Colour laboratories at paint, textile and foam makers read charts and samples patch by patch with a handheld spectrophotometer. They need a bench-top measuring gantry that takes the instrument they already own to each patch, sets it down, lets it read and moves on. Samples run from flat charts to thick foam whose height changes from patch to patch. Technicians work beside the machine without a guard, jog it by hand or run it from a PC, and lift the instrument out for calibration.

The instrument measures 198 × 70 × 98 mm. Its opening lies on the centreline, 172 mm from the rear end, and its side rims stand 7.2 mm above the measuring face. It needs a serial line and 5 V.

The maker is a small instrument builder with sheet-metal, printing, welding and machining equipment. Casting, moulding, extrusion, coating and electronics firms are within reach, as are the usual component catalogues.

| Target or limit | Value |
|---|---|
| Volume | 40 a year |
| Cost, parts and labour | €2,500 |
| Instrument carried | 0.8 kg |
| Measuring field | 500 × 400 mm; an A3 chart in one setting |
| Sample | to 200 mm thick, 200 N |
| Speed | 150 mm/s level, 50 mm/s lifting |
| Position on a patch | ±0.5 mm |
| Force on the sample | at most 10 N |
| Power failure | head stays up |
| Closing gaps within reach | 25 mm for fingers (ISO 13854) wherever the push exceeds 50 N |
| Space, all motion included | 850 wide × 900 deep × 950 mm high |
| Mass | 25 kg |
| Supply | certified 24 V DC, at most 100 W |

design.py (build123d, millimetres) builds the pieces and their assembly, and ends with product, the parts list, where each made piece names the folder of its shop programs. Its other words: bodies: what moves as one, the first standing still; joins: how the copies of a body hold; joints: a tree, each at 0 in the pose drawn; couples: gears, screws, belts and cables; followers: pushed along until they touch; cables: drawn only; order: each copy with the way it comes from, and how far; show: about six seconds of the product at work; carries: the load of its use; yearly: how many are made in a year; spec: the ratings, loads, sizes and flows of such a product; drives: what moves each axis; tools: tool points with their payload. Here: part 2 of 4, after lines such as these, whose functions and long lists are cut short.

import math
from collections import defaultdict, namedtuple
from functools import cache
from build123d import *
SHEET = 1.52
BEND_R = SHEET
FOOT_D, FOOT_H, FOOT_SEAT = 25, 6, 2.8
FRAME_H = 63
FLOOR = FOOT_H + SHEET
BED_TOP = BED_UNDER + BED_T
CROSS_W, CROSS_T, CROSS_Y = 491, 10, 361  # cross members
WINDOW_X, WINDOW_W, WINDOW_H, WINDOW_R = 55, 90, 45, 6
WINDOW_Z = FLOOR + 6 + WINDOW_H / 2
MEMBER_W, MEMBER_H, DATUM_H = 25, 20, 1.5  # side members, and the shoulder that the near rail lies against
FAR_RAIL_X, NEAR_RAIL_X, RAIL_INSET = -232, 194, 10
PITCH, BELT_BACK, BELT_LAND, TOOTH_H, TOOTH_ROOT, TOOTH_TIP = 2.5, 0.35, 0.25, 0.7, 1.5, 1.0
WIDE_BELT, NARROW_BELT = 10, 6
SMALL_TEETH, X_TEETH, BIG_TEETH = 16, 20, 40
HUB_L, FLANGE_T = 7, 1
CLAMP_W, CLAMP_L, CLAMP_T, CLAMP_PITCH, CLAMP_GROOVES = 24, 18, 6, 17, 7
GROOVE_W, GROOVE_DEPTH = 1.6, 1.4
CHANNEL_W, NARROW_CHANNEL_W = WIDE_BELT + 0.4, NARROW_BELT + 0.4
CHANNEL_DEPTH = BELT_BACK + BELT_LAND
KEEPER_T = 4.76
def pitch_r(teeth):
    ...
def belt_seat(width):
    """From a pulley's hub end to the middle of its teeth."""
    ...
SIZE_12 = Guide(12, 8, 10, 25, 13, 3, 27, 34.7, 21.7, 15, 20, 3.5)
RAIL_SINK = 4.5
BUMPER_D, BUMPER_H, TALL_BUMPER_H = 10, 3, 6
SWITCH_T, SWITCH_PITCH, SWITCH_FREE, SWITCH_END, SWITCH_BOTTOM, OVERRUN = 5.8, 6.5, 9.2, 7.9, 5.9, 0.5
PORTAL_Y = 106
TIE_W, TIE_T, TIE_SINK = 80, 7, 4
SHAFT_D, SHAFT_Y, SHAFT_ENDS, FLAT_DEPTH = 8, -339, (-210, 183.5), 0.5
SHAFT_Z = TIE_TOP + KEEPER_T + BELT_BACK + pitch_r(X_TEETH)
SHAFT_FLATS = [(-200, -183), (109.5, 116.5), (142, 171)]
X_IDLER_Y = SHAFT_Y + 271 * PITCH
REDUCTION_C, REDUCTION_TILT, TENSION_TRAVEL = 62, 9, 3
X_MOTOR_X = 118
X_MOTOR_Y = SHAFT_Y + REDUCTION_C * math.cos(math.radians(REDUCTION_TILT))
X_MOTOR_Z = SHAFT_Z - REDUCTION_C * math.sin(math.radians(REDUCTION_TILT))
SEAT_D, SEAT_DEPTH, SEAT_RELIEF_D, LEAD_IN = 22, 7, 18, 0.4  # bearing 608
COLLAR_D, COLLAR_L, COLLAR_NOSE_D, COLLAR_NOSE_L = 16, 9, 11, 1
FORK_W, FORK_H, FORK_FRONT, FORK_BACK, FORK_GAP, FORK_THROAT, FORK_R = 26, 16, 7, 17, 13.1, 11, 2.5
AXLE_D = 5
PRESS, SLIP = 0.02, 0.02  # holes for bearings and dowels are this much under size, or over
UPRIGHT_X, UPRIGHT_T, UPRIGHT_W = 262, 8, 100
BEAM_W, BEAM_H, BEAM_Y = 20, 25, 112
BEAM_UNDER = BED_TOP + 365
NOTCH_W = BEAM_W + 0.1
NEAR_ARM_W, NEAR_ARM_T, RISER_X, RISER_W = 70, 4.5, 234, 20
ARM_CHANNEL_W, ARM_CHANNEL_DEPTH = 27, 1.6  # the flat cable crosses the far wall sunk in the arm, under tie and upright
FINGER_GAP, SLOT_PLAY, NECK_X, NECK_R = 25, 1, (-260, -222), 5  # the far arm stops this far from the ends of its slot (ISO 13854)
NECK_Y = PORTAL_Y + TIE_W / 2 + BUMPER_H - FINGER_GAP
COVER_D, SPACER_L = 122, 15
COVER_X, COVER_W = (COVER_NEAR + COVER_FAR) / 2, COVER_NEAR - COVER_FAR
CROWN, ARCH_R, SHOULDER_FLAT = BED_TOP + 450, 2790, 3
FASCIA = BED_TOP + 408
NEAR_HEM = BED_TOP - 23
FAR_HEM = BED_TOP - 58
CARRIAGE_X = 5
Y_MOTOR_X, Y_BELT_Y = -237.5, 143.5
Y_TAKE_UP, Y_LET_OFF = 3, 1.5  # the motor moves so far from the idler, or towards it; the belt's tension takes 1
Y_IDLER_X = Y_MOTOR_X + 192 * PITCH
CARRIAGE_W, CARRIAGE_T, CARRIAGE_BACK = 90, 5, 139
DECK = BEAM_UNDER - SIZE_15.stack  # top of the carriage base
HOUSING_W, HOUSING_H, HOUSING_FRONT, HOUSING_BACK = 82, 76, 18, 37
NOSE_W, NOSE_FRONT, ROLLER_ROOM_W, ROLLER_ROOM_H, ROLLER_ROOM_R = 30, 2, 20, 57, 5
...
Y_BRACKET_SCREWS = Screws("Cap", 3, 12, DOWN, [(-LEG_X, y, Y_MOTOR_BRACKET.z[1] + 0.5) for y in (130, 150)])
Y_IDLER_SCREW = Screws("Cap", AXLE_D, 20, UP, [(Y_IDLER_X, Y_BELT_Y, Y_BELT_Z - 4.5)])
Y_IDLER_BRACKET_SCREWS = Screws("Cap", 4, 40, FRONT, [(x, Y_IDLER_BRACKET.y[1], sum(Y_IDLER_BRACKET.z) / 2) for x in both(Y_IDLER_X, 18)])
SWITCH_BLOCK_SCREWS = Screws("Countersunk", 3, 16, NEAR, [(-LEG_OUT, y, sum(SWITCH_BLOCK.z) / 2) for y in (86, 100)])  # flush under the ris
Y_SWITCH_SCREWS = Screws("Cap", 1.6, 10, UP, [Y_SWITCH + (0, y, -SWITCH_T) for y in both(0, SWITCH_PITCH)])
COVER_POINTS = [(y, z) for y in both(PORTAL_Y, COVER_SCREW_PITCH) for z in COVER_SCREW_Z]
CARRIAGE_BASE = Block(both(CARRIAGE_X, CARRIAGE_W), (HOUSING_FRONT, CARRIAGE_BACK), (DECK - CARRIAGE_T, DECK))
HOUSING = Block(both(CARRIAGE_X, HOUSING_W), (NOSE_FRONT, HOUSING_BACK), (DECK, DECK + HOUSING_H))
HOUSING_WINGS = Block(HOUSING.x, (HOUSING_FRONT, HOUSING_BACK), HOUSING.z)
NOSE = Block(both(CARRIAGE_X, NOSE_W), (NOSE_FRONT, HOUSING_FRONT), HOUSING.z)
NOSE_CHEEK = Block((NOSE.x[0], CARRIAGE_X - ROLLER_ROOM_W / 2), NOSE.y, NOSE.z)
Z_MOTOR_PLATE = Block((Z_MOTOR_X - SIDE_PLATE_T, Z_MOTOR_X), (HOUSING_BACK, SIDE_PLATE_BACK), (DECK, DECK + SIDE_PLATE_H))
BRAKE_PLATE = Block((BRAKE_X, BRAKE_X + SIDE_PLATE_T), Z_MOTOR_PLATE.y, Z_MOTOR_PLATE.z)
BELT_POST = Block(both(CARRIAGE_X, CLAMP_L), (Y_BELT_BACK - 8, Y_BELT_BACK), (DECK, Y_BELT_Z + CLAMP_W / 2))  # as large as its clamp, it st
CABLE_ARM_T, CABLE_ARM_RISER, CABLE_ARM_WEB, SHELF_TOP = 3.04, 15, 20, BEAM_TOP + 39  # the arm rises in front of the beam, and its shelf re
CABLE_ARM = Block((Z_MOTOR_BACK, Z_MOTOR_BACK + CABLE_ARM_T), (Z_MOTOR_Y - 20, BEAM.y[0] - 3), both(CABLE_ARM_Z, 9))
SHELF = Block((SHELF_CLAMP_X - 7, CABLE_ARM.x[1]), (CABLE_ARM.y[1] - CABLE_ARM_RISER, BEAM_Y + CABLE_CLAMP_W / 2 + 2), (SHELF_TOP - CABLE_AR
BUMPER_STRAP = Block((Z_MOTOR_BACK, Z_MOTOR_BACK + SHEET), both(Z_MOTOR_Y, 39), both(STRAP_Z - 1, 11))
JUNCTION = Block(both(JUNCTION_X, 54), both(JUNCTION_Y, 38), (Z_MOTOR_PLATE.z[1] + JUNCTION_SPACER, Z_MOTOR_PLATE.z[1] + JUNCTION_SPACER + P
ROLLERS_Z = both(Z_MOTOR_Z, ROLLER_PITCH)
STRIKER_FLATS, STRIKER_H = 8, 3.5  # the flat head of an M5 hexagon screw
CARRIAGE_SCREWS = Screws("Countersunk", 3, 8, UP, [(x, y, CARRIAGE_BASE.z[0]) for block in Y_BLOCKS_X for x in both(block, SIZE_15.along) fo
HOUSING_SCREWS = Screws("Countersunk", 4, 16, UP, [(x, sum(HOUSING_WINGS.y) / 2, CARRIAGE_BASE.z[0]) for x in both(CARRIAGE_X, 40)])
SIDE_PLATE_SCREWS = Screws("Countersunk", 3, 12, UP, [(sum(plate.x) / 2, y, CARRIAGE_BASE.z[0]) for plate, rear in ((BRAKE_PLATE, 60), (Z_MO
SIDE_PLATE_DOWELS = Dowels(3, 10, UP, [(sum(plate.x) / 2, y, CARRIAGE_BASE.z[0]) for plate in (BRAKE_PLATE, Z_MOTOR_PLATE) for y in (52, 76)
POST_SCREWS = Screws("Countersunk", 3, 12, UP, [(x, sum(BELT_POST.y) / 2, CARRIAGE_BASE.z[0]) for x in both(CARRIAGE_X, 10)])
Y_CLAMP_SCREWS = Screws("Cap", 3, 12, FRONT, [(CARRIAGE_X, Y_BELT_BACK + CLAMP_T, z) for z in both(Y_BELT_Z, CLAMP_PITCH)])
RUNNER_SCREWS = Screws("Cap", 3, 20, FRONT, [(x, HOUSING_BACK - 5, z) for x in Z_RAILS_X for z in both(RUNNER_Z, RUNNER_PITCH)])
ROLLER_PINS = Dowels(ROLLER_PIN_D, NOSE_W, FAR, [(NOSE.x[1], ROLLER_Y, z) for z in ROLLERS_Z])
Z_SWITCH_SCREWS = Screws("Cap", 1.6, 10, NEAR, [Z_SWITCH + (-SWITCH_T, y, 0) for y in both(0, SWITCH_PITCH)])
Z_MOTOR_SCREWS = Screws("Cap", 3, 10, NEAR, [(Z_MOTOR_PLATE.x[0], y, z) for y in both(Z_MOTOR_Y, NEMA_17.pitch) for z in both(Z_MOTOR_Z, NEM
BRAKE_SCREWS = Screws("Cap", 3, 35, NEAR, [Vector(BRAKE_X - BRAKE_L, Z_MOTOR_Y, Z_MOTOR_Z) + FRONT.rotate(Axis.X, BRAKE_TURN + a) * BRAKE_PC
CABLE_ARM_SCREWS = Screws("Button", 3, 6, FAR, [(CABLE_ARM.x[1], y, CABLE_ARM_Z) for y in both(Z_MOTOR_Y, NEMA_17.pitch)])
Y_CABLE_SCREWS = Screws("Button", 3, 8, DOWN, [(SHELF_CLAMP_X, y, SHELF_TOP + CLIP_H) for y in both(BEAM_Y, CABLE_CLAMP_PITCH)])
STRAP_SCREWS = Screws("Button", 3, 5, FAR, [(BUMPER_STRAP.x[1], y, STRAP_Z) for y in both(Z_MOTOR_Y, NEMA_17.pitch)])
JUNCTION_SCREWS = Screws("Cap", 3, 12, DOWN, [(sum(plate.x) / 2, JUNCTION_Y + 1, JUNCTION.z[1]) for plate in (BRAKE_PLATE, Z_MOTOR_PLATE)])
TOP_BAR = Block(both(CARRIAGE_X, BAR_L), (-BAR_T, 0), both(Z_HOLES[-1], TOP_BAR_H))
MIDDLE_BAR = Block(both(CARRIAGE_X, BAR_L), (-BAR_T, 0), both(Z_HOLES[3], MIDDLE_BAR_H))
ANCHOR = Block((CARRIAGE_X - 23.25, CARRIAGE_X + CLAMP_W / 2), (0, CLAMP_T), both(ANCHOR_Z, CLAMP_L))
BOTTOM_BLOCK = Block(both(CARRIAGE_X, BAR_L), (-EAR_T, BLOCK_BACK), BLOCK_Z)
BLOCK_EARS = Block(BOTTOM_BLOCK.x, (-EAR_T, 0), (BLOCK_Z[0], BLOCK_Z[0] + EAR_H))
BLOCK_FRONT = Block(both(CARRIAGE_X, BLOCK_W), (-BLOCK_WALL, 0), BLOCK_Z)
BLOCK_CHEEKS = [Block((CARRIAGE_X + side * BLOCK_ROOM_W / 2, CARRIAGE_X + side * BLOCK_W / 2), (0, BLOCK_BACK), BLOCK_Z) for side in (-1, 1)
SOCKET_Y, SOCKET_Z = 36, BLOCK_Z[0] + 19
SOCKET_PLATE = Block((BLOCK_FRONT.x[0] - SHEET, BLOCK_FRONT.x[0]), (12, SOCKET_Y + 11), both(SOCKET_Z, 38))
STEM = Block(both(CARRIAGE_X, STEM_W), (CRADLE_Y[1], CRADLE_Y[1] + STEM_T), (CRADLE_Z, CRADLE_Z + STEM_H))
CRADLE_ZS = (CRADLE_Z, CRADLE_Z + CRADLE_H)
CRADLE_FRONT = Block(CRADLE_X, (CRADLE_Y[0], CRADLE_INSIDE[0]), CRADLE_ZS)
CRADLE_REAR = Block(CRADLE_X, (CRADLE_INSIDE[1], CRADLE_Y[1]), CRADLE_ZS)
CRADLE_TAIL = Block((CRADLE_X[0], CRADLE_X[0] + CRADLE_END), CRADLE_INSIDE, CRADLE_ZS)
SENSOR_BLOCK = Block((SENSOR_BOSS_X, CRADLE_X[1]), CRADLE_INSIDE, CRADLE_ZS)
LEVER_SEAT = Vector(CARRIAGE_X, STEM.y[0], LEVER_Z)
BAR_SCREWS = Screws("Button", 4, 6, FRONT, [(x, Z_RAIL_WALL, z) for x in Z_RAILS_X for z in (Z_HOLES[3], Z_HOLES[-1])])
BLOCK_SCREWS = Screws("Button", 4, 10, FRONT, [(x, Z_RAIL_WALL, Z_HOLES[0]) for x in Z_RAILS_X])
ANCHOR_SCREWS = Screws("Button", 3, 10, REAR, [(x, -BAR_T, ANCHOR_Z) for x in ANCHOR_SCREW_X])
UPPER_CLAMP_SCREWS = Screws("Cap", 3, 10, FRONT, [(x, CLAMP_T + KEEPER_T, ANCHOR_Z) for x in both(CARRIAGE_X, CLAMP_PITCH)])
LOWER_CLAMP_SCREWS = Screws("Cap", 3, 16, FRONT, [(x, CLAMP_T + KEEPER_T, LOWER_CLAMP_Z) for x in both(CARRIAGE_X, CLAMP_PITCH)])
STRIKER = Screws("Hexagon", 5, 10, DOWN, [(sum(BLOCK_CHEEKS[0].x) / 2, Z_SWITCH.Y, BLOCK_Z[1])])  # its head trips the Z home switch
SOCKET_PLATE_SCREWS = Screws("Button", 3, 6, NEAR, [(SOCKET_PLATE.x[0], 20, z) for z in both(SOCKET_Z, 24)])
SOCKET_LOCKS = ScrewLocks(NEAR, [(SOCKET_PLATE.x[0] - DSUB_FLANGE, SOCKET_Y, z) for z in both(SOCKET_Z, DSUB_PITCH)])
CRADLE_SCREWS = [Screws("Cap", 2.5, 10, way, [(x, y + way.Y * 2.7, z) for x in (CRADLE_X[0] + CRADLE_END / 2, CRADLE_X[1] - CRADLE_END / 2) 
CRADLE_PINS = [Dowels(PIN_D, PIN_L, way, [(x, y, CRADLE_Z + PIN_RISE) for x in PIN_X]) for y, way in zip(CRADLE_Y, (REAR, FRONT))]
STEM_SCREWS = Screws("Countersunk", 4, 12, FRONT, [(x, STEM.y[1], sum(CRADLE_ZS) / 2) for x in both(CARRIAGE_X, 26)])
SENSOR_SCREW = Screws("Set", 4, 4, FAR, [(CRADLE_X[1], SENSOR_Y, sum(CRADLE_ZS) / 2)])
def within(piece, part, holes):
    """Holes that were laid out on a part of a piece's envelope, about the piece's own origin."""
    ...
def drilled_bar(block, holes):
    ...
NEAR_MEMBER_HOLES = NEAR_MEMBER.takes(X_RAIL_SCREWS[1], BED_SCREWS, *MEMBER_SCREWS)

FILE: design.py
DATUM_X = RAIL_INSET + SIZE_12.width / 2  # from the member's inner side


def make_near_side_member():
    with BuildPart() as member:
        Box(*NEAR_MEMBER.size, align=CORNER)
        with Locations((DATUM_X, 0, -DATUM_H)):
            Box(MEMBER_W - DATUM_X, NEAR_MEMBER.size[1], DATUM_H, align=CORNER)
        drill(NEAR_MEMBER_HOLES)
    return member.part


FRONT_CROSS_HOLES = FRONT_CROSS.passes(MEMBER_SCREWS[0], FOOT_BLOCK_SCREWS[0], HANGER_SCREWS, X_PLATE_SCREWS) + FRONT_CROSS.takes(BED_SCREWS, SHELL_SCREWS)
REAR_CROSS_HOLES = REAR_CROSS.passes(MEMBER_SCREWS[1], FOOT_BLOCK_SCREWS[1], TENSION_SCREWS) + REAR_CROSS.takes(BED_SCREWS, SHELL_SCREWS)


def cross_member(holes):
    with BuildPart() as member:
        Box(CROSS_W, CROSS_T, FRAME_H, align=CORNER)
        with BuildSketch(Plane.XZ):
            with Locations(*[(CROSS_W / 2 + x, WINDOW_Z - FLOOR) for x in (-WINDOW_X, WINDOW_X)]):
                RectangleRounded(WINDOW_W, WINDOW_H, WINDOW_R)
        extrude(amount=-CROSS_T, mode=Mode.SUBTRACT)
        drill(holes)
    return member.part


def make_front_cross_member():
    return cross_member(FRONT_CROSS_HOLES)


def make_rear_cross_member():
    return cross_member(REAR_CROSS_HOLES)


FOOT_BLOCK_HOLES = FOOT_BLOCK.takes(FOOT_BLOCK_SCREWS[1], FOOT_SCREWS)


def make_foot_block():
    return drilled_bar(FOOT_BLOCK, FOOT_BLOCK_HOLES)


def bearing_seat(mouth, way, thick):
    """Seat of a 608 bearing, with a lead-in and a shoulder for the outer ring."""
    round_seat(mouth, way, SEAT_D - PRESS, SEAT_DEPTH)
    with Locations(facing(mouth, way)):
        Cylinder(SEAT_RELIEF_D / 2, thick, align=STANDING, mode=Mode.SUBTRACT)


HANGER_SEAT = HANGER.own(HANGER.x[1], SHAFT_Y, SHAFT_Z)
HANGER_HOLES = HANGER.takes(HANGER_SCREWS, BED_SCREWS)


def make_shaft_hanger():
    with BuildPart() as hanger:
        Box(*HANGER.size, align=CORNER)
        bearing_seat(HANGER_SEAT, FAR, HANGER.size[0])
        drill(HANGER_HOLES)
    return hanger.part


X_PLATE_SEAT = X_MOTOR_PLATE.own(X_MOTOR_X, SHAFT_Y, SHAFT_Z)
X_PLATE_HOLES = X_MOTOR_PLATE.takes(X_PLATE_SCREWS, X_SWITCH_SCREWS)


def make_x_motor_plate():
    with BuildPart() as plate:
        Box(*X_MOTOR_PLATE.size, align=CORNER)
        with BuildSketch(Plane.YZ):  # NEMA 23 face, slotted to tension the belt
            with Locations((X_MOTOR_Y - X_MOTOR_PLATE.y[0], X_MOTOR_Z - X_MOTOR_PLATE.z[0])):
                SlotCenterToCenter(TENSION_TRAVEL, NEMA_23.pilot + PILOT_PLAY)
                with GridLocations(NEMA_23.pitch, NEMA_23.pitch, 2, 2):
                    SlotCenterToCenter(TENSION_TRAVEL, CLEARANCE[4])
        extrude(amount=X_MOTOR_PLATE.size[0], mode=Mode.SUBTRACT)
        chamfer(plate.faces().sort_by(Axis.X)[0].inner_wires().sort_by(SortBy.LENGTH)[-1].edges(), LEAD_IN)
        bearing_seat(X_PLATE_SEAT, NEAR, X_MOTOR_PLATE.size[0])
        drill(X_PLATE_HOLES)
    return plate.part


SHAFT_L, SHAFT_CHAMFER = SHAFT_ENDS[1] - SHAFT_ENDS[0], 0.5


def make_cross_shaft():
    with BuildPart() as shaft:
        with BuildSketch(Plane.YZ):
            Circle(SHAFT_D / 2)
        extrude(amount=SHAFT_L)
        chamfer(shaft.edges().filter_by(GeomType.CIRCLE), SHAFT_CHAMFER)
        for start, end in SHAFT_FLATS:  # for the set screws
            with Locations(((start + end) / 2 - SHAFT_ENDS[0], 0, SHAFT_D / 2 - FLAT_DEPTH)):
                Box(end - start, SHAFT_D, 2 * FLAT_DEPTH, align=STANDING, mode=Mode.SUBTRACT)
    return shaft.part


COLLAR_BORE = SHAFT_D + 0.03
COLLAR_HOLES = [Bore("tapped", 3, Vector(0, COLLAR_D / 2, COLLAR_SCREW_Z), FRONT, COLLAR_D / 2 - 2)]


def make_shaft_collar():
    with BuildPart() as collar:
        Cylinder(COLLAR_NOSE_D / 2, COLLAR_L, align=STANDING)  # the nose bears on the inner ring alone
        with Locations((0, 0, COLLAR_NOSE_L)):
            Cylinder(COLLAR_D / 2, COLLAR_L - COLLAR_NOSE_L, align=STANDING)
        Cylinder(COLLAR_BORE / 2, COLLAR_L, align=STANDING, mode=Mode.SUBTRACT)
        drill(COLLAR_HOLES)
    return collar.part


FORK_HOLES = FORK.takes(TENSION_SCREWS, FORK_PINS)


def make_idler_fork():
    with BuildPart() as fork:
        Box(*FORK.size, align=CORNER)
        with BuildSketch():
            with Locations((FORK_W / 2, FORK_FRONT + FORK_THROAT + 1)):
                RectangleRounded(FORK_GAP, 40, FORK_R, align=(Align.CENTER, Align.MAX))
        extrude(amount=FORK_H, mode=Mode.SUBTRACT)
        lead_in(Plane((FORK_W / 2, FORK_FRONT + FORK_THROAT + 1 - 20, FORK_H), NEAR, DOWN), (FORK_GAP, 40), FORK_R)
        drill(FORK_HOLES)
    return fork.part


def circuit_board(block, holes):
    with BuildPart() as board:
        Box(*block.size, align=CORNER)
        drill([hole._replace(d=3.2) for hole in holes])
    return board.part


CONTROLLER_HOLES = CONTROLLER.passes(CONTROLLER_SCREWS)
KEY_BOARD_HOLES = KEY_BOARD.passes(KEY_SCREWS)
JUNCTION_HOLES = JUNCTION.passes(JUNCTION_SCREWS)


def make_controller_board():
    return circuit_board(CONTROLLER, CONTROLLER_HOLES)


def make_key_board():
    return circuit_board(KEY_BOARD, KEY_BOARD_HOLES)


def make_junction_board():
    return circuit_board(JUNCTION, JUNCTION_HOLES)


# ---------------------------------------------------------------- made pieces: portal
TIE_HOLES = TIE.passes(TIE_SCREWS, FAR_ARM_SCREWS) + TIE.takes(X_CLAMP_SCREWS, RISER_SCREWS, X_CABLE_SCREWS, DATUM_PINS, RISER_DOWELS, FAR_ARM_DOWELS)
FAR_ARM_HOLES = FAR_ARM.passes(FAR_LEG_SCREWS) + FAR_ARM.takes(FAR_ARM_SCREWS, FAR_LEG_DOWELS) + FAR_ARM.takes(FAR_ARM_DOWELS, fit=SLIP)
NEAR_ARM_HOLES = NEAR_ARM.passes(RISER_SCREWS) + NEAR_ARM.takes(RISER_DOWELS, fit=SLIP) + within(
    NEAR_ARM, NEAR_ARM_BLADE, NEAR_ARM_BLADE.passes(NEAR_LEG_SCREWS) + NEAR_ARM_BLADE.takes(NEAR_LEG_DOWELS))


def make_tie():
    return drilled_bar(TIE, TIE_HOLES)


def make_far_arm():
    with BuildPart() as arm:
        with BuildSketch():
            Rectangle(*FAR_ARM.size[:2], align=Align.MIN)
            with Locations((NECK_X[0] - FAR_ARM.x[0], NECK_Y - FAR_ARM.y[0])):  # room for a finger at the slot's rear end
                RectangleRounded(NECK_X[1] - NECK_X[0], TIE_W, NECK_R, align=Align.MIN, mode=Mode.SUBTRACT)
        extrude(amount=TIE_T)
        with Locations((0, TIE_W / 2, TIE_T)):
            Box(FAR_ARM.size[0], ARM_CHANNEL_W, ARM_CHANNEL_DEPTH, align=(Align.MIN, Align.CENTER, Align.MAX), mode=Mode.SUBTRACT)
        drill(FAR_ARM_HOLES)
    return arm.part


def make_near_arm():
    with BuildPart() as arm:
        Box(RISER_W, NEAR_ARM_W, NEAR_ARM.size[2], align=CORNER)
        with Locations(NEAR_ARM_BLADE.low - NEAR_ARM.low):
            Box(*NEAR_ARM_BLADE.size, align=CORNER)
        drill(NEAR_ARM_HOLES)
    return arm.part


def upright_holes(block, leg_screws, dowels):
    under_beam = Block(block.x, block.y, (block.z[0], BEAM_UNDER))
    cover = [Bore("tapped", 3, block.own(block.x[0], y, z), NEAR, UPRIGHT_T) for y, z in COVER_POINTS]
    return block.takes(leg_screws, dowels, fit=SLIP) + under_beam.takes(BEAM_SCREWS) + cover


FAR_UPRIGHT_HOLES = upright_holes(FAR_UPRIGHT, FAR_LEG_SCREWS, FAR_LEG_DOWELS) + FAR_UPRIGHT.takes(Y_BRACKET_SCREWS) + FAR_UPRIGHT.passes(SWITCH_BLOCK_SCREWS)
NEAR_UPRIGHT_HOLES = upright_holes(NEAR_UPRIGHT, NEAR_LEG_SCREWS, NEAR_LEG_DOWELS)
NOTCH_RELIEF_D = 4


def upright(block, holes):
    with BuildPart() as plate:
        Box(*block.size, align=CORNER)
        with BuildSketch(Plane.YZ):  # the notch locates the beam
            with Locations((BEAM_Y - block.y[0], BEAM_UNDER - block.z[0])):
                Rectangle(NOTCH_W, BEAM_H, align=(Align.CENTER, Align.MIN))
                with GridLocations(NOTCH_W, 1, 2, 1):
                    Circle(NOTCH_RELIEF_D / 2)  # drilled corners
        extrude(amount=UPRIGHT_T, mode=Mode.SUBTRACT)
        drill(holes)
    return plate.part


def make_far_upright():
    return upright(FAR_UPRIGHT, FAR_UPRIGHT_HOLES)


def make_near_upright():
    return upright(NEAR_UPRIGHT, NEAR_UPRIGHT_HOLES)


BEAM_HOLES = BEAM.passes(BEAM_SCREWS) + BEAM.takes(Y_RAIL_SCREWS, Y_IDLER_BRACKET_SCREWS)


def make_beam():
    with BuildPart() as beam:  # faced underneath for the rail, and behind to the width of the notches
        Box(*BEAM.size, align=CORNER)
        chamfer(beam.edges().group_by(Axis.Z)[0], LEAD_IN)
        drill(BEAM_HOLES)
    return beam.part


def make_y_motor_bracket():
    with BuildPart() as bracket:
        with BuildSketch():
            RectangleRounded(*Y_MOTOR_BRACKET.size[:2], 2, align=Align.MIN)
            with Locations((Y_MOTOR_X - Y_MOTOR_BRACKET.x[0], Y_BELT_Y - Y_MOTOR_BRACKET.y[0])):  # NEMA 17 face
                Circle((NEMA_17.pilot + PILOT_PLAY) / 2, mode=Mode.SUBTRACT)
                with GridLocations(NEMA_17.pitch, NEMA_17.pitch, 2, 2):
                    Circle(CLEARANCE[3] / 2, mode=Mode.SUBTRACT)
            with Locations(*[(hole.at.X + (Y_TAKE_UP - Y_LET_OFF) / 2, hole.at.Y) for hole in Y_MOTOR_BRACKET.passes(Y_BRACKET_SCREWS)]):  # the belt is tensioned here
                SlotCenterToCenter(Y_TAKE_UP + Y_LET_OFF, CLEARANCE[3], mode=Mode.SUBTRACT)
        extrude(amount=KEEPER_T)
    return bracket.part


Y_IDLER_BRACKET_HOLES = Y_IDLER_BRACKET.passes(Y_IDLER_BRACKET_SCREWS) + Y_IDLER_BRACKET.takes(Y_IDLER_SCREW)
SWITCH_BLOCK_HOLES = SWITCH_BLOCK.takes(SWITCH_BLOCK_SCREWS) + within(SWITCH_BLOCK, SWITCH_LEDGE, SWITCH_LEDGE.takes(Y_SWITCH_SCREWS))
SWITCH_ROOM = (*SWITCH_LEDGE.size[:2], SWITCH_BLOCK.size[2] - SWITCH_LEDGE.size[2])


def make_y_idler_bracket():
    return drilled_bar(Y_IDLER_BRACKET, Y_IDLER_BRACKET_HOLES)

def make_switch_block():
    with BuildPart() as block:
        Box(*SWITCH_BLOCK.size, align=CORNER)
        Box(*SWITCH_ROOM, align=CORNER, mode=Mode.SUBTRACT)
        drill(SWITCH_BLOCK_HOLES)
    return block.part


# The cover's origin lies on the bed's top, under the middle of the crown.
COVER_AT = Pos(COVER_X, PORTAL_Y, BED_TOP)
WRAP_D = COVER_D - 2 * SHEET
SHOULDER_R = BEND_R + SHEET
ARCH_ANGLE = math.asin((COVER_W / 2 - SHOULDER_R) / math.hypot(ARCH_R - SHOULDER_R, SHOULDER_FLAT)) - math.atan2(SHOULDER_FLAT, ARCH_R - SHOULDER_R)
SHOULDER_Z = CROWN - BED_TOP - ARCH_R + (ARCH_R - SHOULDER_R) * math.cos(ARCH_ANGLE) - SHOULDER_FLAT * math.sin(ARCH_ANGLE)


def cover_outline(inset):
    """The cover seen from the front, this far inside its skin."""
    s, c, half, r = math.sin(ARCH_ANGLE), math.cos(ARCH_ANGLE), COVER_W / 2 - inset, SHOULDER_R - inset
    bend_end = Vector(COVER_W / 2 - SHOULDER_R + r * s, SHOULDER_Z + r * c)
    arch_end = bend_end + Vector(-c, s) * SHOULDER_FLAT
    with BuildSketch() as outline:
        with BuildLine() as side:
            Line((half, FAR_HEM - BED_TOP), (half, SHOULDER_Z))
            RadiusArc((half, SHOULDER_Z), bend_end, -r)
            Line(bend_end, arch_end)
            mirror(side.line, Plane.YZ)
            ThreePointArc(arch_end, (0, CROWN - BED_TOP - inset), (-arch_end.X, arch_end.Y))
            Line((-half, FAR_HEM - BED_TOP), (half, FAR_HEM - BED_TOP))
        make_face()
        with Locations((0, NEAR_HEM - BED_TOP)):
            Rectangle(COVER_W, FRAME_H, align=(Align.MIN, Align.MAX), mode=Mode.SUBTRACT)
    return outline.sketch


def make_cover_wrap():
    with BuildPart() as wrap:
        with BuildSketch(Plane.XZ):
            add(cover_outline(0))
            add(cover_outline(SHEET), mode=Mode.SUBTRACT)
        extrude(amount=WRAP_D / 2, both=True)
        with BuildSketch(Plane.YZ):
            with Locations(*[(y - PORTAL_Y, z - BED_TOP) for y, z in COVER_POINTS]):
                Circle(CLEARANCE[3] / 2)
        extrude(amount=COVER_W, both=True, mode=Mode.SUBTRACT)
    return wrap.part


def make_cover_cheek():
    with BuildPart() as cheek:
        with BuildSketch():
            add(cover_outline(0))
            with Locations((-COVER_X - 0.5, FASCIA - BED_TOP)):
                RectangleRounded(2 * UPRIGHT_X + 1, 2 * FASCIA, 1, align=(Align.CENTER, Align.MAX), mode=Mode.SUBTRACT)
        extrude(amount=SHEET)
    return cheek.part


def belt_teeth(width):
    """Cuts a T2.5 belt's bed into a face: the belt runs along y, its back flush with z = 0."""
    Box(width, CLAMP_L, CHANNEL_DEPTH, align=HANGING, mode=Mode.SUBTRACT)
    with GridLocations(1, PITCH, 1, CLAMP_GROOVES):
        Box(width, GROOVE_W, GROOVE_DEPTH, align=HANGING, mode=Mode.SUBTRACT)
        with GridLocations(width, 1, 2, 1):
            Cylinder(GROOVE_W / 2, GROOVE_DEPTH, align=HANGING, mode=Mode.SUBTRACT)


CLAMP_HOLES = [Bore("plain", CLEARANCE[3], Vector(x, 0, 0), DOWN, CLAMP_T) for x in both(0, CLAMP_PITCH)]


def make_belt_clamp():
    with BuildPart() as clamp:
        Box(CLAMP_W, CLAMP_L, CLAMP_T, align=HANGING)
        belt_teeth(CHANNEL_W)
        drill(CLAMP_HOLES)
    return clamp.part


KEEPER_HOLES = [Bore("plain", CLEARANCE[3], Vector(x, 0, KEEPER_T), DOWN, KEEPER_T) for x in both(0, CLAMP_PITCH)]


def make_belt_keeper():
    with BuildPart() as keeper:
        Box(CLAMP_W, CLAMP_L, KEEPER_T, align=STANDING)
        drill(KEEPER_HOLES)
    return keeper.part


# ---------------------------------------------------------------- made pieces: carriage
CARRIAGE_BASE_HOLES = CARRIAGE_BASE.passes(CARRIAGE_SCREWS, HOUSING_SCREWS, SIDE_PLATE_SCREWS, POST_SCREWS) + CARRIAGE_BASE.takes(SIDE_PLATE_DOWELS)


def make_carriage_base():
    with BuildPart() as base:
        Box(*CARRIAGE_BASE.size, align=CORNER)
        with BuildSketch():  # the slide's flat cable drops through
            with Locations((RIBBON_SLOT_X - CARRIAGE_BASE.x[0], RIBBON_SLOT_Y - CARRIAGE_BASE.y[0])):
                RectangleRounded(RIBBON_SLOT_L, RIBBON_SLOT_W, RIBBON_SLOT_R)
        extrude(amount=CARRIAGE_T, mode=Mode.SUBTRACT)
        drill(CARRIAGE_BASE_HOLES)
    return base.part


BELT_WAY_L, BELT_WAY_W, BELT_WAY_DEPTH = 12, 5.5, HOUSING_H - ROLLER_ROOM_H + 1  # clears the belt by 2.9 a side; the rollers' flanges hold it to 0.5
BELT_WAY = HOUSING.own(CARRIAGE_X, NOSE_FRONT + 1 + BELT_WAY_W / 2, HOUSING.z[1])
SWITCH_WIRE_X, SWITCH_WIRE_Z, SWITCH_WIRE_D = NOSE.x[0] - 5, DECK + SIDE_PLATE_H + 8, 9.5
HOUSING_HOLES = [
    *within(HOUSING, HOUSING_WINGS, HOUSING_WINGS.passes(RUNNER_SCREWS)), *HOUSING.takes(HOUSING_SCREWS),
    *within(HOUSING, NOSE, NOSE.takes(ROLLER_PINS)), *within(HOUSING, NOSE_CHEEK, NOSE_CHEEK.takes(Z_SWITCH_SCREWS)),
    Bore("plain", SWITCH_WIRE_D, HOUSING.own(SWITCH_WIRE_X, HOUSING_BACK, SWITCH_WIRE_Z), FRONT, HOUSING_WINGS.size[1])]  # passes the home switch's plug


def make_z_housing():
    with BuildPart() as housing:
        for part in (HOUSING_WINGS, NOSE):
            with Locations(part.low - HOUSING.low):
                Box(*part.size, align=CORNER)
        with BuildSketch(Plane.XZ):  # room for the rollers and the belt's loop
            with Locations((HOUSING_W / 2, ROLLER_ROOM_H)):
                RectangleRounded(ROLLER_ROOM_W, HOUSING_H, ROLLER_ROOM_R, align=(Align.CENTER, Align.MAX))
        extrude(amount=-HOUSING.size[1], mode=Mode.SUBTRACT)
        lead_in(Plane((HOUSING_W / 2, 0, ROLLER_ROOM_H - HOUSING_H / 2), NEAR, REAR), (ROLLER_ROOM_W, HOUSING_H), ROLLER_ROOM_R)
        with BuildSketch(Plane(BELT_WAY)):
            SlotOverall(BELT_WAY_L, BELT_WAY_W)
        extrude(amount=-BELT_WAY_DEPTH, mode=Mode.SUBTRACT)
        drill(HOUSING_HOLES)
    return housing.part


Z_MOTOR_PLATE_HOLES = Z_MOTOR_PLATE.passes(Z_MOTOR_SCREWS) + Z_MOTOR_PLATE.takes(SIDE_PLATE_SCREWS, JUNCTION_SCREWS, SIDE_PLATE_DOWELS, fit=SLIP)
BRAKE_PLATE_HOLES = BRAKE_PLATE.takes(BRAKE_SCREWS, SIDE_PLATE_SCREWS, JUNCTION_SCREWS, SIDE_PLATE_DOWELS, fit=SLIP)
Z_MOTOR_SEAT, BRAKE_SEAT = Z_MOTOR_PLATE.own(Z_MOTOR_X, Z_MOTOR_Y, Z_MOTOR_Z), BRAKE_PLATE.own(BRAKE_X, Z_MOTOR_Y, Z_MOTOR_Z)
BELT_POST_HOLES = BELT_POST.takes(POST_SCREWS, Y_CLAMP_SCREWS)


def make_z_motor_plate():
    with BuildPart() as plate:
        Box(*Z_MOTOR_PLATE.size, align=CORNER)
        round_seat(Z_MOTOR_SEAT, FAR, NEMA_17.pilot + PILOT_FIT, SIDE_PLATE_T)  # NEMA 17 pilot
        drill(Z_MOTOR_PLATE_HOLES)
    return plate.part


def make_brake_plate():
    with BuildPart() as plate:
        Box(*BRAKE_PLATE.size, align=CORNER)
        round_seat(BRAKE_SEAT, NEAR, BRAKE_SPIGOT_D + PILOT_FIT, SIDE_PLATE_T)  # the brake's spigot
        drill(BRAKE_PLATE_HOLES)
    return plate.part


def make_belt_post():
    return drilled_bar(BELT_POST, BELT_POST_HOLES)


def make_z_roller():
    with BuildPart() as roller:
        Cylinder(ROLLER_D / 2, ROLLER_W)
        with Locations(facing((0, 0, ROLLER_W / 2), DOWN), facing((0, 0, -ROLLER_W / 2), UP)):
            Cylinder(ROLLER_FLANGE_D / 2, ROLLER_FLANGE_T, align=STANDING)
            Cylinder((ROLLER_SEAT_D - ROLLER_PRESS) / 2, ROLLER_SEAT_DEPTH, align=STANDING, mode=Mode.SUBTRACT)
            Cone(ROLLER_SEAT_D / 2 + LEAD_IN, ROLLER_SEAT_D / 2 - LEAD_IN, 2 * LEAD_IN, align=STANDING, mode=Mode.SUBTRACT)
        Cylinder(ROLLER_BORE / 2, ROLLER_W, mode=Mode.SUBTRACT)
    return roller.part


def make_roller_bush():
    with BuildPart() as bush:
        Cylinder(BUSH_D / 2, BUSH_L, align=HANGING)
        chamfer(bush.edges().group_by(Axis.Z)[0], BUSH_CHAMFER)
        Cylinder(BUSH_FLANGE_D / 2, BUSH_FLANGE_T, align=STANDING)  # bears on the inner ring alone
        Hole(BUSH_BORE / 2)
    return bush.part


def side_strip(block, holes):
    """A strip of sheet that lies flat against a side face."""
    with BuildPart() as strip:
        with BuildSketch(Plane.YZ):
            RectangleRounded(*block.size[1:], 2, align=Align.MIN)
        extrude(amount=block.size[0])
        drill(holes)
    return strip.part


SHELF_HOLES = within(CABLE_ARM, SHELF, SHELF.takes(Y_CABLE_SCREWS))
CABLE_ARM_BEND = SHELF_TOP - CABLE_ARM.z[0] - 2 * CABLE_ARM_T  # from its lower edge to where the bend begins


def cable_arm_outline(top):
    """The arm seen from the side, up to this height above its lower edge."""
    length, height = CABLE_ARM.size[1:]
    riser, reach, web = length - CABLE_ARM_RISER, SHELF.y[1] - CABLE_ARM.y[0], SHELF_TOP - CABLE_ARM.z[0] - CABLE_ARM_WEB
    with BuildSketch() as outline:
        Polygon((0, 0), (length, 0), (length, web), (reach, web), (reach, top), (riser, top), (riser, height), (0, height), align=None)
        fillet([corner for corner in outline.vertices() if corner.Y < top - 1], 2)
        with Locations(*[(hole.at.Y, hole.at.Z) for hole in CABLE_ARM.passes(CABLE_ARM_SCREWS)]):
            Circle(CLEARANCE[3] / 2, mode=Mode.SUBTRACT)
    return outline.sketch


def make_cable_arm():
    with BuildPart() as arm:
        extrude(Plane.YZ * cable_arm_outline(CABLE_ARM_BEND), amount=CABLE_ARM_T, dir=NEAR)
        with BuildSketch(Plane((-CABLE_ARM_T, SHELF.y[0] - CABLE_ARM.y[0], CABLE_ARM_BEND), NEAR, FRONT)):  # bend and shelf
            Circle(2 * CABLE_ARM_T)
            Circle(CABLE_ARM_T, mode=Mode.SUBTRACT)
            Rectangle(2 * CABLE_ARM_T, 2 * CABLE_ARM_T, align=Align.MIN, mode=Mode.INTERSECT)
            with Locations((0, CABLE_ARM_T)):
                Rectangle(SHELF.size[0] - 2 * CABLE_ARM_T, CABLE_ARM_T, align=(Align.MAX, Align.MIN))
        extrude(amount=-SHELF.size[1])
        drill(SHELF_HOLES)
    return arm.part


def make_bumper_strap():
    return side_strip(BUMPER_STRAP, BUMPER_STRAP.passes(STRAP_SCREWS))


# ---------------------------------------------------------------- made pieces: slide
TOP_BAR_HOLES = TOP_BAR.takes(BAR_SCREWS)
MIDDLE_BAR_HOLES = MIDDLE_BAR.takes(BAR_SCREWS)
ANCHOR_HOLES = ANCHOR.takes(ANCHOR_SCREWS, UPPER_CLAMP_SCREWS)


def make_top_bar():
    with BuildPart() as bar:
        Box(*TOP_BAR.size, align=CORNER)
        with BuildSketch(Plane.XZ):  # the anchor is drawn up in these slots to tension the belt
            with Locations(*[(x - TOP_BAR.x[0], ANCHOR_Z - TOP_BAR.z[0]) for x in ANCHOR_SCREW_X]):
                SlotCenterToCenter(ANCHOR_SLOT, CLEARANCE[3], rotation=90)
        extrude(amount=-BAR_T, mode=Mode.SUBTRACT)
        drill(TOP_BAR_HOLES)
    return bar.part


def make_middle_bar():
    with BuildPart() as bar:
        Box(*MIDDLE_BAR.size, align=CORNER)
        with Locations((RIBBON_X - MIDDLE_BAR.x[0], BAR_T, 0)):  # both runs of the flat cable are taped into this groove
            Box(RIBBON_GROOVE_W, RIBBON_GROOVE_DEPTH, MIDDLE_BAR_H, align=(Align.CENTER, Align.MAX, Align.MIN), mode=Mode.SUBTRACT)
        drill(MIDDLE_BAR_HOLES)
    return bar.part


def make_belt_anchor():
    with BuildPart() as anchor:
        Box(*ANCHOR.size, align=CORNER)
        with Locations(facing(ANCHOR.own(CARRIAGE_X, CLAMP_T, ANCHOR_Z), REAR)):
            belt_teeth(NARROW_CHANNEL_W)
        drill(ANCHOR_HOLES)
    return anchor.part


BOTTOM_BLOCK_HOLES = [
    *within(BOTTOM_BLOCK, BLOCK_EARS, BLOCK_EARS.takes(BLOCK_SCREWS)),
    *within(BOTTOM_BLOCK, BLOCK_FRONT, BLOCK_FRONT.takes(LOWER_CLAMP_SCREWS)),
    *within(BOTTOM_BLOCK, BLOCK_CHEEKS[0], BLOCK_CHEEKS[0].takes(SOCKET_PLATE_SCREWS)), *BOTTOM_BLOCK.takes(STRIKER),
    Bore("tapped", 5, BOTTOM_BLOCK.own(CARRIAGE_X, 0, LEVER_SEAT.Z), FRONT, BLOCK_WALL)]
EAR_R = 5


def make_bottom_block():
    with BuildPart() as block:
        with BuildSketch(Plane.XZ):
            Rectangle(BAR_L, EAR_H, align=Align.MIN)
            with Locations((BAR_L / 2, 0)):
                Rectangle(BLOCK_W, BOTTOM_BLOCK.size[2], align=(Align.CENTER, Align.MIN))
            fillet(vertices().group_by(Axis.Y)[1].sort_by(Axis.X)[1:3], EAR_R)
        extrude(amount=-EAR_T)
        for cheek in BLOCK_CHEEKS:  # they square the rails
            with Locations(cheek.low - BOTTOM_BLOCK.low):
                Box(*cheek.size, align=CORNER)
        with Locations((BAR_L / 2, 0, 0)):  # the cradle's upright slides in this groove
            Box(STEM_W + 0.1, EAR_T - BLOCK_WALL, BOTTOM_BLOCK.size[2], align=(Align.CENTER, Align.MIN, Align.MIN), mode=Mode.SUBTRACT)
        lead_in(Plane((BAR_L / 2, 0, BOTTOM_BLOCK.size[2] / 2), NEAR, REAR), (STEM_W + 0.1, 2 * BOTTOM_BLOCK.size[2]), 0)
        drill(BOTTOM_BLOCK_HOLES)
    return block.part


def make_socket_plate():
    with BuildPart() as plate:
        add(side_strip(SOCKET_PLATE, SOCKET_PLATE.passes(SOCKET_PLATE_SCREWS) + [hole._replace(d=3.2) for hole in SOCKET_PLATE.passes(SOCKET_LOCKS)]))
        with BuildSketch(Plane.YZ):  # D-sub 9 cut-out
            with Locations((SOCKET_Y - SOCKET_PLATE.y[0], SOCKET_Z - SOCKET_PLATE.z[0])):
                RectangleRounded(*DSUB_CUT, 2, rotation=90)
        extrude(amount=SHEET, mode=Mode.SUBTRACT)
    return plate.part


STEM_HOLES = STEM.passes(STEM_SCREWS)
STEM_SLOT_Z, STEM_SLOT_L = LEVER_Z + STEM_DROP / 2, STEM_DROP + STEM_SLOT_W


def make_cradle_upright():
    with BuildPart() as stem:
        Box(*STEM.size, align=CORNER)
        with BuildSketch(Plane.XZ):  # the cradle's height is set along this slot
            with Locations((STEM_W / 2, STEM_SLOT_Z - CRADLE_Z)):
                SlotOverall(STEM_SLOT_L, STEM_SLOT_W, rotation=90)
        extrude(amount=-STEM_T, mode=Mode.SUBTRACT)
        drill(STEM_HOLES)
    return stem.part


CRADLE_FRONT_HOLES = CRADLE_FRONT.passes(CRADLE_SCREWS[0]) + CRADLE_FRONT.takes(CRADLE_PINS[0])
CRADLE_REAR_HOLES = CRADLE_REAR.passes(CRADLE_SCREWS[1]) + CRADLE_REAR.takes(CRADLE_PINS[1], STEM_SCREWS)
CRADLE_TAIL_HOLES = CRADLE_TAIL.takes(*CRADLE_SCREWS)
SENSOR_BLOCK_HOLES = SENSOR_BLOCK.takes(*CRADLE_SCREWS) + [Bore("tapped", 4, SENSOR_BLOCK.own(*SENSOR_SCREW.seats[0]), FAR, CRADLE_X[1] - SENSOR_X - 6)]
SENSOR_SEAT, SENSOR_SEAT_D = SENSOR_BLOCK.own(SENSOR_X, SENSOR_Y, CRADLE_ZS[1]), SENSOR_D + 0.1


def make_cradle_front_bar():
    return drilled_bar(CRADLE_FRONT, CRADLE_FRONT_HOLES)


def make_cradle_rear_bar():
    return drilled_bar(CRADLE_REAR, CRADLE_REAR_HOLES)


def make_cradle_end_bar():
    return drilled_bar(CRADLE_TAIL, CRADLE_TAIL_HOLES)


def make_sensor_block():
    width, length, _ = SENSOR_BLOCK.size
    step = SENSOR_BOSS_Y - SENSOR_BLOCK.y[0]
    with BuildPart() as block:
        with BuildSketch():
            Polygon((width - CRADLE_END, 0), (width, 0), (width, length), (0, length), (0, step), (width - CRADLE_END, step), align=None)
            fillet(vertices().group_by(Axis.Y)[1], SENSOR_BOSS_R)
        extrude(amount=CRADLE_H)
        round_seat(SENSOR_SEAT, DOWN, SENSOR_SEAT_D, CRADLE_H)  # M18 sensor barrel
        with Locations((0, length / 2, 0)):
            Box(width, SIGHT_W, SIGHT_DEPTH, align=(Align.MIN, Align.CENTER, Align.MIN), mode=Mode.SUBTRACT)
        drill(SENSOR_BLOCK_HOLES)
    return block.part


# ---------------------------------------------------------------- standard parts
HEAD_D = {"Cap": {1.6: 3, 2.5: 4.5, 3: 5.5, 4: 7, 5: 8.5}, "Button": {3: 5.7, 4: 7.6}}
HEX_KEY = {"Cap": {1.6: 1.5, 2.5: 2, 3: 2.5, 4: 3, 5: 4}, "Button": {3: 2, 4: 2.5}, "Countersunk": {3: 2, 4: 2.5}, "Set": {3: 1.5, 4: 2}}
WASHER_SIZE = {3: (7, 3.2, 0.5), 4: (9, 4.3, 0.8)}


@cache
def make_screw(head, d, length):
    top = {"Cap": d, "Button": 0.55 * d, "Hexagon": STRIKER_H}.get(head, 0)
    with BuildPart() as screw:
        Cylinder(d / 2, length, align=HANGING)
        chamfer(screw.edges().group_by(Axis.Z)[0], 0.12 * d)
        if head == "Cap":
            Cylinder(HEAD_D[head][d] / 2, top, align=STANDING)
            chamfer(screw.edges().group_by(Axis.Z)[-1], 0.08 * d)
        if head == "Button":
            r = HEAD_D[head][d] / 2
            with BuildSketch(Plane.XZ):
                with BuildLine():
                    Polyline((0.4 * d, top), (0, top), (0, 0), (r, 0), (r, 0.15 * top))
                    RadiusArc((0.4 * d, top), (r, 0.15 * top), 1.1 * d)
                make_face()
            revolve(axis=Axis.Z)
        if head == "Countersunk":
            Cone(d / 2, SUNK_HEAD * d / 2, (SUNK_HEAD - 1) * d / 2, align=HANGING)
        if head == "Hexagon":
            with BuildSketch():
                RegularPolygon(STRIKER_FLATS / 2, 6, major_radius=False)
            extrude(amount=top)
        else:
            with BuildSketch(Plane.XY.offset(top)):
                RegularPolygon(HEX_KEY[head][d] / 2, 6, major_radius=False)
            extrude(amount=-0.55 * d if head in ("Cap", "Set") else -0.35 * d, mode=Mode.SUBTRACT)
    return screw.part


def make_nut(d):
    with BuildPart() as nut:
        with BuildSketch():
            RegularPolygon(NUT_SIZE[d][0] / 2, 6, major_radius=False)
            Circle(d / 2, mode=Mode.SUBTRACT)
        extrude(amount=NUT_SIZE[d][1])
    return nut.part


def make_sleeve(outside, bore, length):
    with BuildPart() as sleeve:
        Cylinder(outside / 2, length, align=STANDING)
        Cylinder(bore / 2, length, align=STANDING, mode=Mode.SUBTRACT)
    return sleeve.part


def make_bearing_rings(bore, inner, outer, outside, width):
    return make_sleeve(inner, bore, width), make_sleeve(outside, outer, width)


def make_washer(d):
    return make_sleeve(*WASHER_SIZE[d])


def make_dowel(d, length):
    with BuildPart() as dowel:
        Cylinder(d / 2, length, align=STANDING)
        chamfer(dowel.edges().filter_by(GeomType.CIRCLE), 0.1 * d)
    return dowel.part


def make_bumper(height):
    with BuildPart() as bumper:
        Cone(0.42 * BUMPER_D, BUMPER_D / 2, height, align=HANGING)
    return bumper.part


def make_foot():
    with BuildPart() as foot:
        Cone(FOOT_D / 2 - 1.5, FOOT_D / 2, FOOT_H, align=STANDING)
        fillet(foot.edges().group_by(Axis.Z)[0], 1)
        Cylinder(4.5, FOOT_H - FOOT_SEAT, align=STANDING, mode=Mode.SUBTRACT)
        Cylinder(2.15, FOOT_H, align=STANDING, mode=Mode.SUBTRACT)
    return foot.part


def make_cover_spacer():
    with BuildPart() as spacer:
        with BuildSketch():
            RegularPolygon(2.75, 6, major_radius=False)
        extrude(amount=SPACER_L)
        Cylinder(1.5, 6, align=HANGING)
        with Locations((0, 0, SPACER_L)):
            Cylinder(1.5, 7, align=HANGING, mode=Mode.SUBTRACT)
    return spacer.part


def make_screw_lock():
    with BuildPart() as lock:
        with BuildSketch():
            RegularPolygon(4.75 / 2, 6, major_radius=False)
        extrude(amount=LOCK_H)
        Cylinder(1.5, 6, align=HANGING)
        with Locations((0, 0, LOCK_H)):
            Cylinder(1.5, 4.2, align=HANGING, mode=Mode.SUBTRACT)
    return lock.part


def make_lever_screw():
    with BuildPart() as lever:
        Cylinder(7, 7.5, align=STANDING)
        chamfer(lever.edges().group_by(Axis.Z)[-1], 0.8)
        Cylinder(2.5, 12, align=HANGING)
        with Locations(facing((0, 0, 4.5), NEAR)):
            Cylinder(2, 42, align=STANDING)
    return lever.part


# ---------------------------------------------------------------- guides
def rail_section(guide, length, play):
    w, n, h = guide.width / 2 + play, guide.waist / 2 + play, guide.height
    with BuildPart() as bar:
        with BuildSketch(Plane.YZ):
            with BuildLine():
                Polyline((0, -play), (w, -play), (w, h * 0.45), (n, h * 0.58), (n, h * 0.68), (w, h * 0.8), (w, h * 0.95 + play), (w - h * 0.05, h + play), (0, h + play), close=True)
            make_face()
            mirror(about=Plane.YZ)
        extrude(amount=length / 2, both=True)
    return bar.part


def make_rail(guide, length):
    with BuildPart() as rail:
        add(rail_section(guide, length, 0))
        with Locations(*[(x, 0, guide.height) for x in rail_holes(0, length, guide)]):
            CounterBoreHole(1.75, 3, RAIL_SINK)
    return rail.part


def block_holes(guide):
    return [(x, y, guide.stack) for x in both(0, guide.along) for y in both(0, guide.across)]


def make_guide_block(guide):
    with BuildPart() as block:
        with Locations((0, 0, guide.gap)):
            Box(guide.steel_l, guide.block_w, guide.stack - guide.gap, align=STANDING)
            Box(guide.block_l, guide.block_w * 0.97, (guide.stack - guide.gap) * 0.95, align=STANDING)  # end caps with wipers
        add(rail_section(guide, guide.block_l, 0.15), mode=Mode.SUBTRACT)
        with Locations(*block_holes(guide)):
            Cylinder(1.5, guide.deep, align=HANGING, mode=Mode.SUBTRACT)
    return block.part


def make_z_rail():
    w, t = Z_RAIL_W / 2, Z_RAIL_WALL
    with BuildPart() as rail:
        with BuildSketch():
            RectangleRounded(Z_RAIL_W, Z_RAIL_D, 2, align=(Align.CENTER, Align.MIN))
            Polygon((t - w, t), (w - t, t), (w - t, Z_RAIL_D - 2.5), (w - t - 1.2, Z_RAIL_D - 1), (w - t - 1.2, Z_RAIL_D), (t + 1.2 - w, Z_RAIL_D), (t + 1.2 - w, Z_RAIL_D - 1), (t - w, Z_RAIL_D - 2.5), align=None, mode=Mode.SUBTRACT)
        extrude(amount=Z_RAIL_L)
        drill([Bore("plain", CLEARANCE[4], Vector(0, 0, z - Z_RAIL_FOOT), REAR, t) for z in Z_HOLES])
    return rail.part


def make_z_runner():
    w = Z_RAIL_W / 2 - Z_RAIL_WALL - 0.05
    with BuildPart() as runner:
        with BuildSketch():
            Polygon((0, 4.2), (w, 4.2), (w, Z_RAIL_D - 2.52), (w - 1.2, Z_RAIL_D - 1.02), (w - 1.2, Z_RAIL_D + 0.5), (w, Z_RAIL_D + 0.5), (w, HOUSING_FRONT), (0, HOUSING_FRONT), align=None)
            mirror(about=Plane.YZ)
        extrude(amount=RUNNER_L / 2, both=True)
        drill([Bore("plain", 3, Vector(0, HOUSING_FRONT, z), FRONT, 7) for z in both(0, RUNNER_PITCH)])
    return runner.part


# ---------------------------------------------------------------- motors and brake
def motor_slice(motor, top, tall):
    with BuildPart() as piece:
        with Locations((0, 0, top)):
            Box(motor.side, motor.side, tall, align=HANGING)
        chamfer(piece.edges().filter_by(Axis.Z), motor.corner)
        if motor.head:  # room for the screw heads
            with Locations((0, 0, min(top, -motor.front))):
                with PolarLocations(motor.pitch / math.sqrt(2), 4, 45):
                    Cylinder(motor.head, tall, align=HANGING, mode=Mode.SUBTRACT)
                    Box(motor.side, 2 * motor.head, tall, align=(Align.MIN, Align.CENTER, Align.MAX), mode=Mode.SUBTRACT)
    return piece.part


def motor_holes(motor, z):
    return [(x, y, z) for x in both(0, motor.pitch) for y in both(0, motor.pitch)]


def make_motor_caps(motor):
    with BuildPart() as caps:
        add(motor_slice(motor, 0, motor.front))
        add(motor_slice(motor, motor.rear - motor.length, motor.rear))
        Cylinder(motor.pilot / 2, motor.boss, align=STANDING)
        chamfer(caps.edges().group_by(Axis.Z)[-1], LEAD_IN)
        with Locations((0, 0, motor.boss)):
            Cylinder(motor.shaft / 2 + 0.1, motor.boss + motor.front - 1, align=HANGING, mode=Mode.SUBTRACT)
        with Locations(*motor_holes(motor, 0)):
            Cylinder(motor.hole / 2, motor.deep, align=HANGING, mode=Mode.SUBTRACT)
        with Locations((0, 0, -motor.length)):  # the rear bearing and the shaft's end
            Cylinder(8, 1, align=STANDING, mode=Mode.SUBTRACT)
            Cylinder(4.5, 2, align=STANDING, mode=Mode.SUBTRACT)
            Cylinder(motor.shaft / 2, 2, align=STANDING)
        if not motor.head:
            with Locations(*motor_holes(motor, -motor.length)):
                Cylinder(motor.hole / 2, motor.deep, align=STANDING, mode=Mode.SUBTRACT)
    return caps.part


def make_motor_stator(motor):
    return motor_slice(motor, -motor.front, motor.length - motor.front - motor.rear)


def make_motor_shaft(motor):
    with BuildPart() as shaft:
        with Locations((0, 0, motor.reach)):
            Cylinder(motor.shaft / 2, motor.reach + motor.front - 1.2, align=HANGING)
        chamfer(shaft.edges().group_by(Axis.Z)[-1], 0.06 * motor.shaft)
        with Locations((0, motor.shaft / 2 - FLAT_DEPTH, motor.reach)):
            Box(motor.shaft, motor.shaft, motor.flat, align=(Align.CENTER, Align.MIN, Align.MAX), mode=Mode.SUBTRACT)
    return shaft.part


def make_motor_socket(motor):
    with BuildPart() as socket:
        with Locations((0, -motor.side / 2, motor.rear / 2 - motor.length)):
            Box(16, 6, 7, align=(Align.CENTER, Align.MAX, Align.CENTER))
    return socket.part


BRAKE_FLANGE, BRAKE_DISC, BRAKE_HUB_D = 4, 4, 10.5
BRAKE_AIR, BRAKE_HUB_ROOM = 0.3, 0.5  # round the released disc, and round its hub

def make_brake_body():
    with BuildPart() as body:
        Cylinder(BRAKE_D / 2, BRAKE_L, align=STANDING)
        chamfer(body.edges().group_by(Axis.Z)[-1], 0.4)
        with Locations((0, 0, BRAKE_FLANGE)):
            Cylinder(BRAKE_D / 2, BRAKE_DISC, align=STANDING, mode=Mode.SUBTRACT)
        with PolarLocations(BRAKE_PCD / 2, 3, 90):
            Cylinder(2.5, BRAKE_L - 1, align=STANDING)
            Cylinder(1.6, BRAKE_L, align=STANDING, mode=Mode.SUBTRACT)
        Cylinder(BRAKE_SPIGOT_D / 2, BRAKE_SPIGOT_L, align=HANGING)
        Hole(BRAKE_HUB_D / 2 + BRAKE_HUB_ROOM)
    return body.part


def make_brake_rotor():
    with BuildPart() as rotor:
        with Locations((0, 0, BRAKE_FLANGE + BRAKE_AIR / 2)):
            Cylinder(BRAKE_PCD / 2 - 3.5, BRAKE_DISC - BRAKE_AIR, align=STANDING)
            Cylinder(BRAKE_HUB_D / 2, 2 * BRAKE_DISC, align=STANDING)
        with BuildSketch():  # D bore
            Circle(NEMA_17.shaft / 2 + 0.01)
            with Locations((0, NEMA_17.shaft / 2 - FLAT_DEPTH + 0.01)):
                Rectangle(NEMA_17.shaft, 1, align=(Align.CENTER, Align.MIN), mode=Mode.SUBTRACT)
        extrude(amount=BRAKE_L, mode=Mode.SUBTRACT)
    return rotor.part


# ---------------------------------------------------------------- pulleys and belts
def pulley_teeth(teeth):
    r = pitch_r(teeth) - BELT_LAND
    with BuildSketch() as wheel:
        Circle(r)
        with PolarLocations(r, teeth):
            Polygon((-0.85, -0.5), (0.2, -0.93), (0.2, 0.93), (-0.85, 0.5), align=None, mode=Mode.SUBTRACT)
    return wheel.sketch


def make_pulley(teeth, width, bore):
    flange = round(pitch_r(teeth) + 1.8)
    with BuildPart() as pulley:
        Cylinder(min(flange, 9), HUB_L, align=STANDING)
        extrude(Pos(0, 0, HUB_L + FLANGE_T) * pulley_teeth(teeth), amount=width + 1)
        with Locations((0, 0, HUB_L), (0, 0, HUB_L + FLANGE_T + width + 1)):
            Cylinder(flange, FLANGE_T, align=STANDING)
        Cylinder(bore / 2, 3 * belt_seat(width), align=STANDING, mode=Mode.SUBTRACT)
        with Locations(facing((0, 0, HUB_L / 2), REAR)):
            Cylinder(1.5, flange, align=STANDING, mode=Mode.SUBTRACT)
    return pulley.part


def make_idler(teeth, width):
    with BuildPart() as idler:
        extrude(pulley_teeth(teeth), amount=(width + 1) / 2, both=True)
        with Locations(facing((0, 0, (width + 1) / 2), UP), facing((0, 0, -(width + 1) / 2), DOWN)):
            Cylinder(round(pitch_r(teeth) + 1.8), 0.7, align=STANDING)
        Cylinder(3.55, width + 3, mode=Mode.SUBTRACT)
    return idler.part


def make_idler_race(width):
    with BuildPart() as race:
        Cylinder(3.5, width + 3)
        chamfer(race.edges().filter_by(GeomType.CIRCLE), 0.3)
        Cylinder(AXLE_D / 2, width + 3, mode=Mode.SUBTRACT)
    return race.part


def toothed_belt(wheels, width, closed):
    """A belt round wheels (x, y, pitch radius), teeth to its left. A negative radius is a roller on its back; an open belt starts and ends on radius 0, at the middle of a clamp."""
    runs = []
    for (x0, y0, r0), (x1, y1, r1) in zip(wheels, wheels[1:] + wheels[:closed]):
        span = math.hypot(x1 - x0, y1 - y0)
        heading = math.atan2(y1 - y0, x1 - x0) - math.asin((r1 - r0) / span)
        runs.append((heading, math.sqrt(span ** 2 - (r1 - r0) ** 2)))
    steps, marks, s = [], [] if closed else [0], 0  # (distance, length, start, heading, radius)
    for k, (heading, length) in enumerate(runs):
        x, y, r = wheels[k]
        start = Vector(x + r * math.sin(heading), y - r * math.cos(heading))
        steps.append((s, length, start, heading, 0))
        s += length
        if closed or k + 1 < len(runs):
            r = wheels[(k + 1) % len(wheels)][2]
            wrap = abs(r) * (math.copysign(1, r) * (runs[(k + 1) % len(runs)][0] - heading) % math.tau)
            steps.append((s, wrap, start + Vector(math.cos(heading), math.sin(heading)) * length, heading, r))
            marks += [s + wrap / 2] * (r > 0)  # a tooth lies in the middle of each wrap
            s += wrap
    marks.append(marks[0] + s if closed else s)

    def point(at, left):
        at = at % s if closed else at
        first, _, start, heading, r = max((step for step in steps if step[0] <= at + 1e-9), key=lambda step: step[0], default=steps[0])
        if not r:
            return start + Vector(math.cos(heading), math.sin(heading)) * (at - first) + Vector(-math.sin(heading), math.cos(heading)) * left
        turned = heading + (at - first) / r
        return start + Vector(-math.sin(heading), math.cos(heading)) * r + Vector(math.sin(turned), -math.cos(turned)) * (r - left)

    teeth = [a + (b - a) * k / n for a, b in zip(marks, marks[1:]) for n in [round((b - a) / PITCH)] for k in range(n)]
    tail = CLAMP_GROOVES // 2
    if not closed:
        teeth = [k * PITCH for k in range(-tail, 0)] + teeth + [s + k * PITCH for k in range(tail + 1)]
    tooth = [(-TOOTH_ROOT / 2, BELT_LAND), (-TOOTH_TIP / 2, BELT_LAND + TOOTH_H), (TOOTH_TIP / 2, BELT_LAND + TOOTH_H), (TOOTH_ROOT / 2, BELT_LAND)]
    inside = [point(at + along, left) for at in teeth for along, left in tooth]
    back = [Edge.make_three_point_arc(*(point(first + length * f, -BELT_BACK) for f in (0, 0.5, 1))) if r else Edge.make_line(point(first, -BELT_BACK), point(first + length, -BELT_BACK)) for first, length, _, _, r in steps]
    if closed:
        band = Face(Wire(back), [Wire.make_polygon(inside)])
    else:
        ends = [point(at, -BELT_BACK) for at in (0, teeth[0] - TOOTH_ROOT / 2, teeth[-1] + TOOTH_ROOT / 2, s)]
        band = Face(Wire(back + list(Wire.make_polygon(ends[:2] + inside + ends[2:], close=False).edges())))
    with BuildPart() as belt:
        extrude(Pos(0, 0, -width / 2) * band, amount=width, dir=UP)
    return belt.part


def make_x_belt():
    return toothed_belt([(0, 0, pitch_r(X_TEETH)), (X_IDLER_Y - SHAFT_Y, 0, pitch_r(X_TEETH))], WIDE_BELT, True)


def make_reduction_belt():
    return toothed_belt([(0, 0, pitch_r(BIG_TEETH)), (REDUCTION_C, 0, pitch_r(X_TEETH))], WIDE_BELT, True)


def make_y_belt():
    return toothed_belt([(0, 0, pitch_r(SMALL_TEETH)), (Y_IDLER_X - Y_MOTOR_X, 0, pitch_r(SMALL_TEETH))], NARROW_BELT, True)


def make_z_belt():
    lower, upper = [(ROLLER_Y - Z_MOTOR_Y, z - Z_MOTOR_Z, -ROLLER_D / 2 - BELT_BACK) for z in ROLLERS_Z]
    start, end = [(CLAMP_T - BELT_BACK - Z_MOTOR_Y, z - Z_MOTOR_Z, 0) for z in (LOWER_CLAMP_Z, ANCHOR_Z)]
    return toothed_belt([start, lower, (0, 0, pitch_r(SMALL_TEETH)), upper, end], NARROW_BELT, False)


# ---------------------------------------------------------------- electrics
PLUNGER_D, PLUNGER_L = 2, 4.6
PLUNGER_TIP = (0, SWITCH_FREE, SWITCH_T / 2)
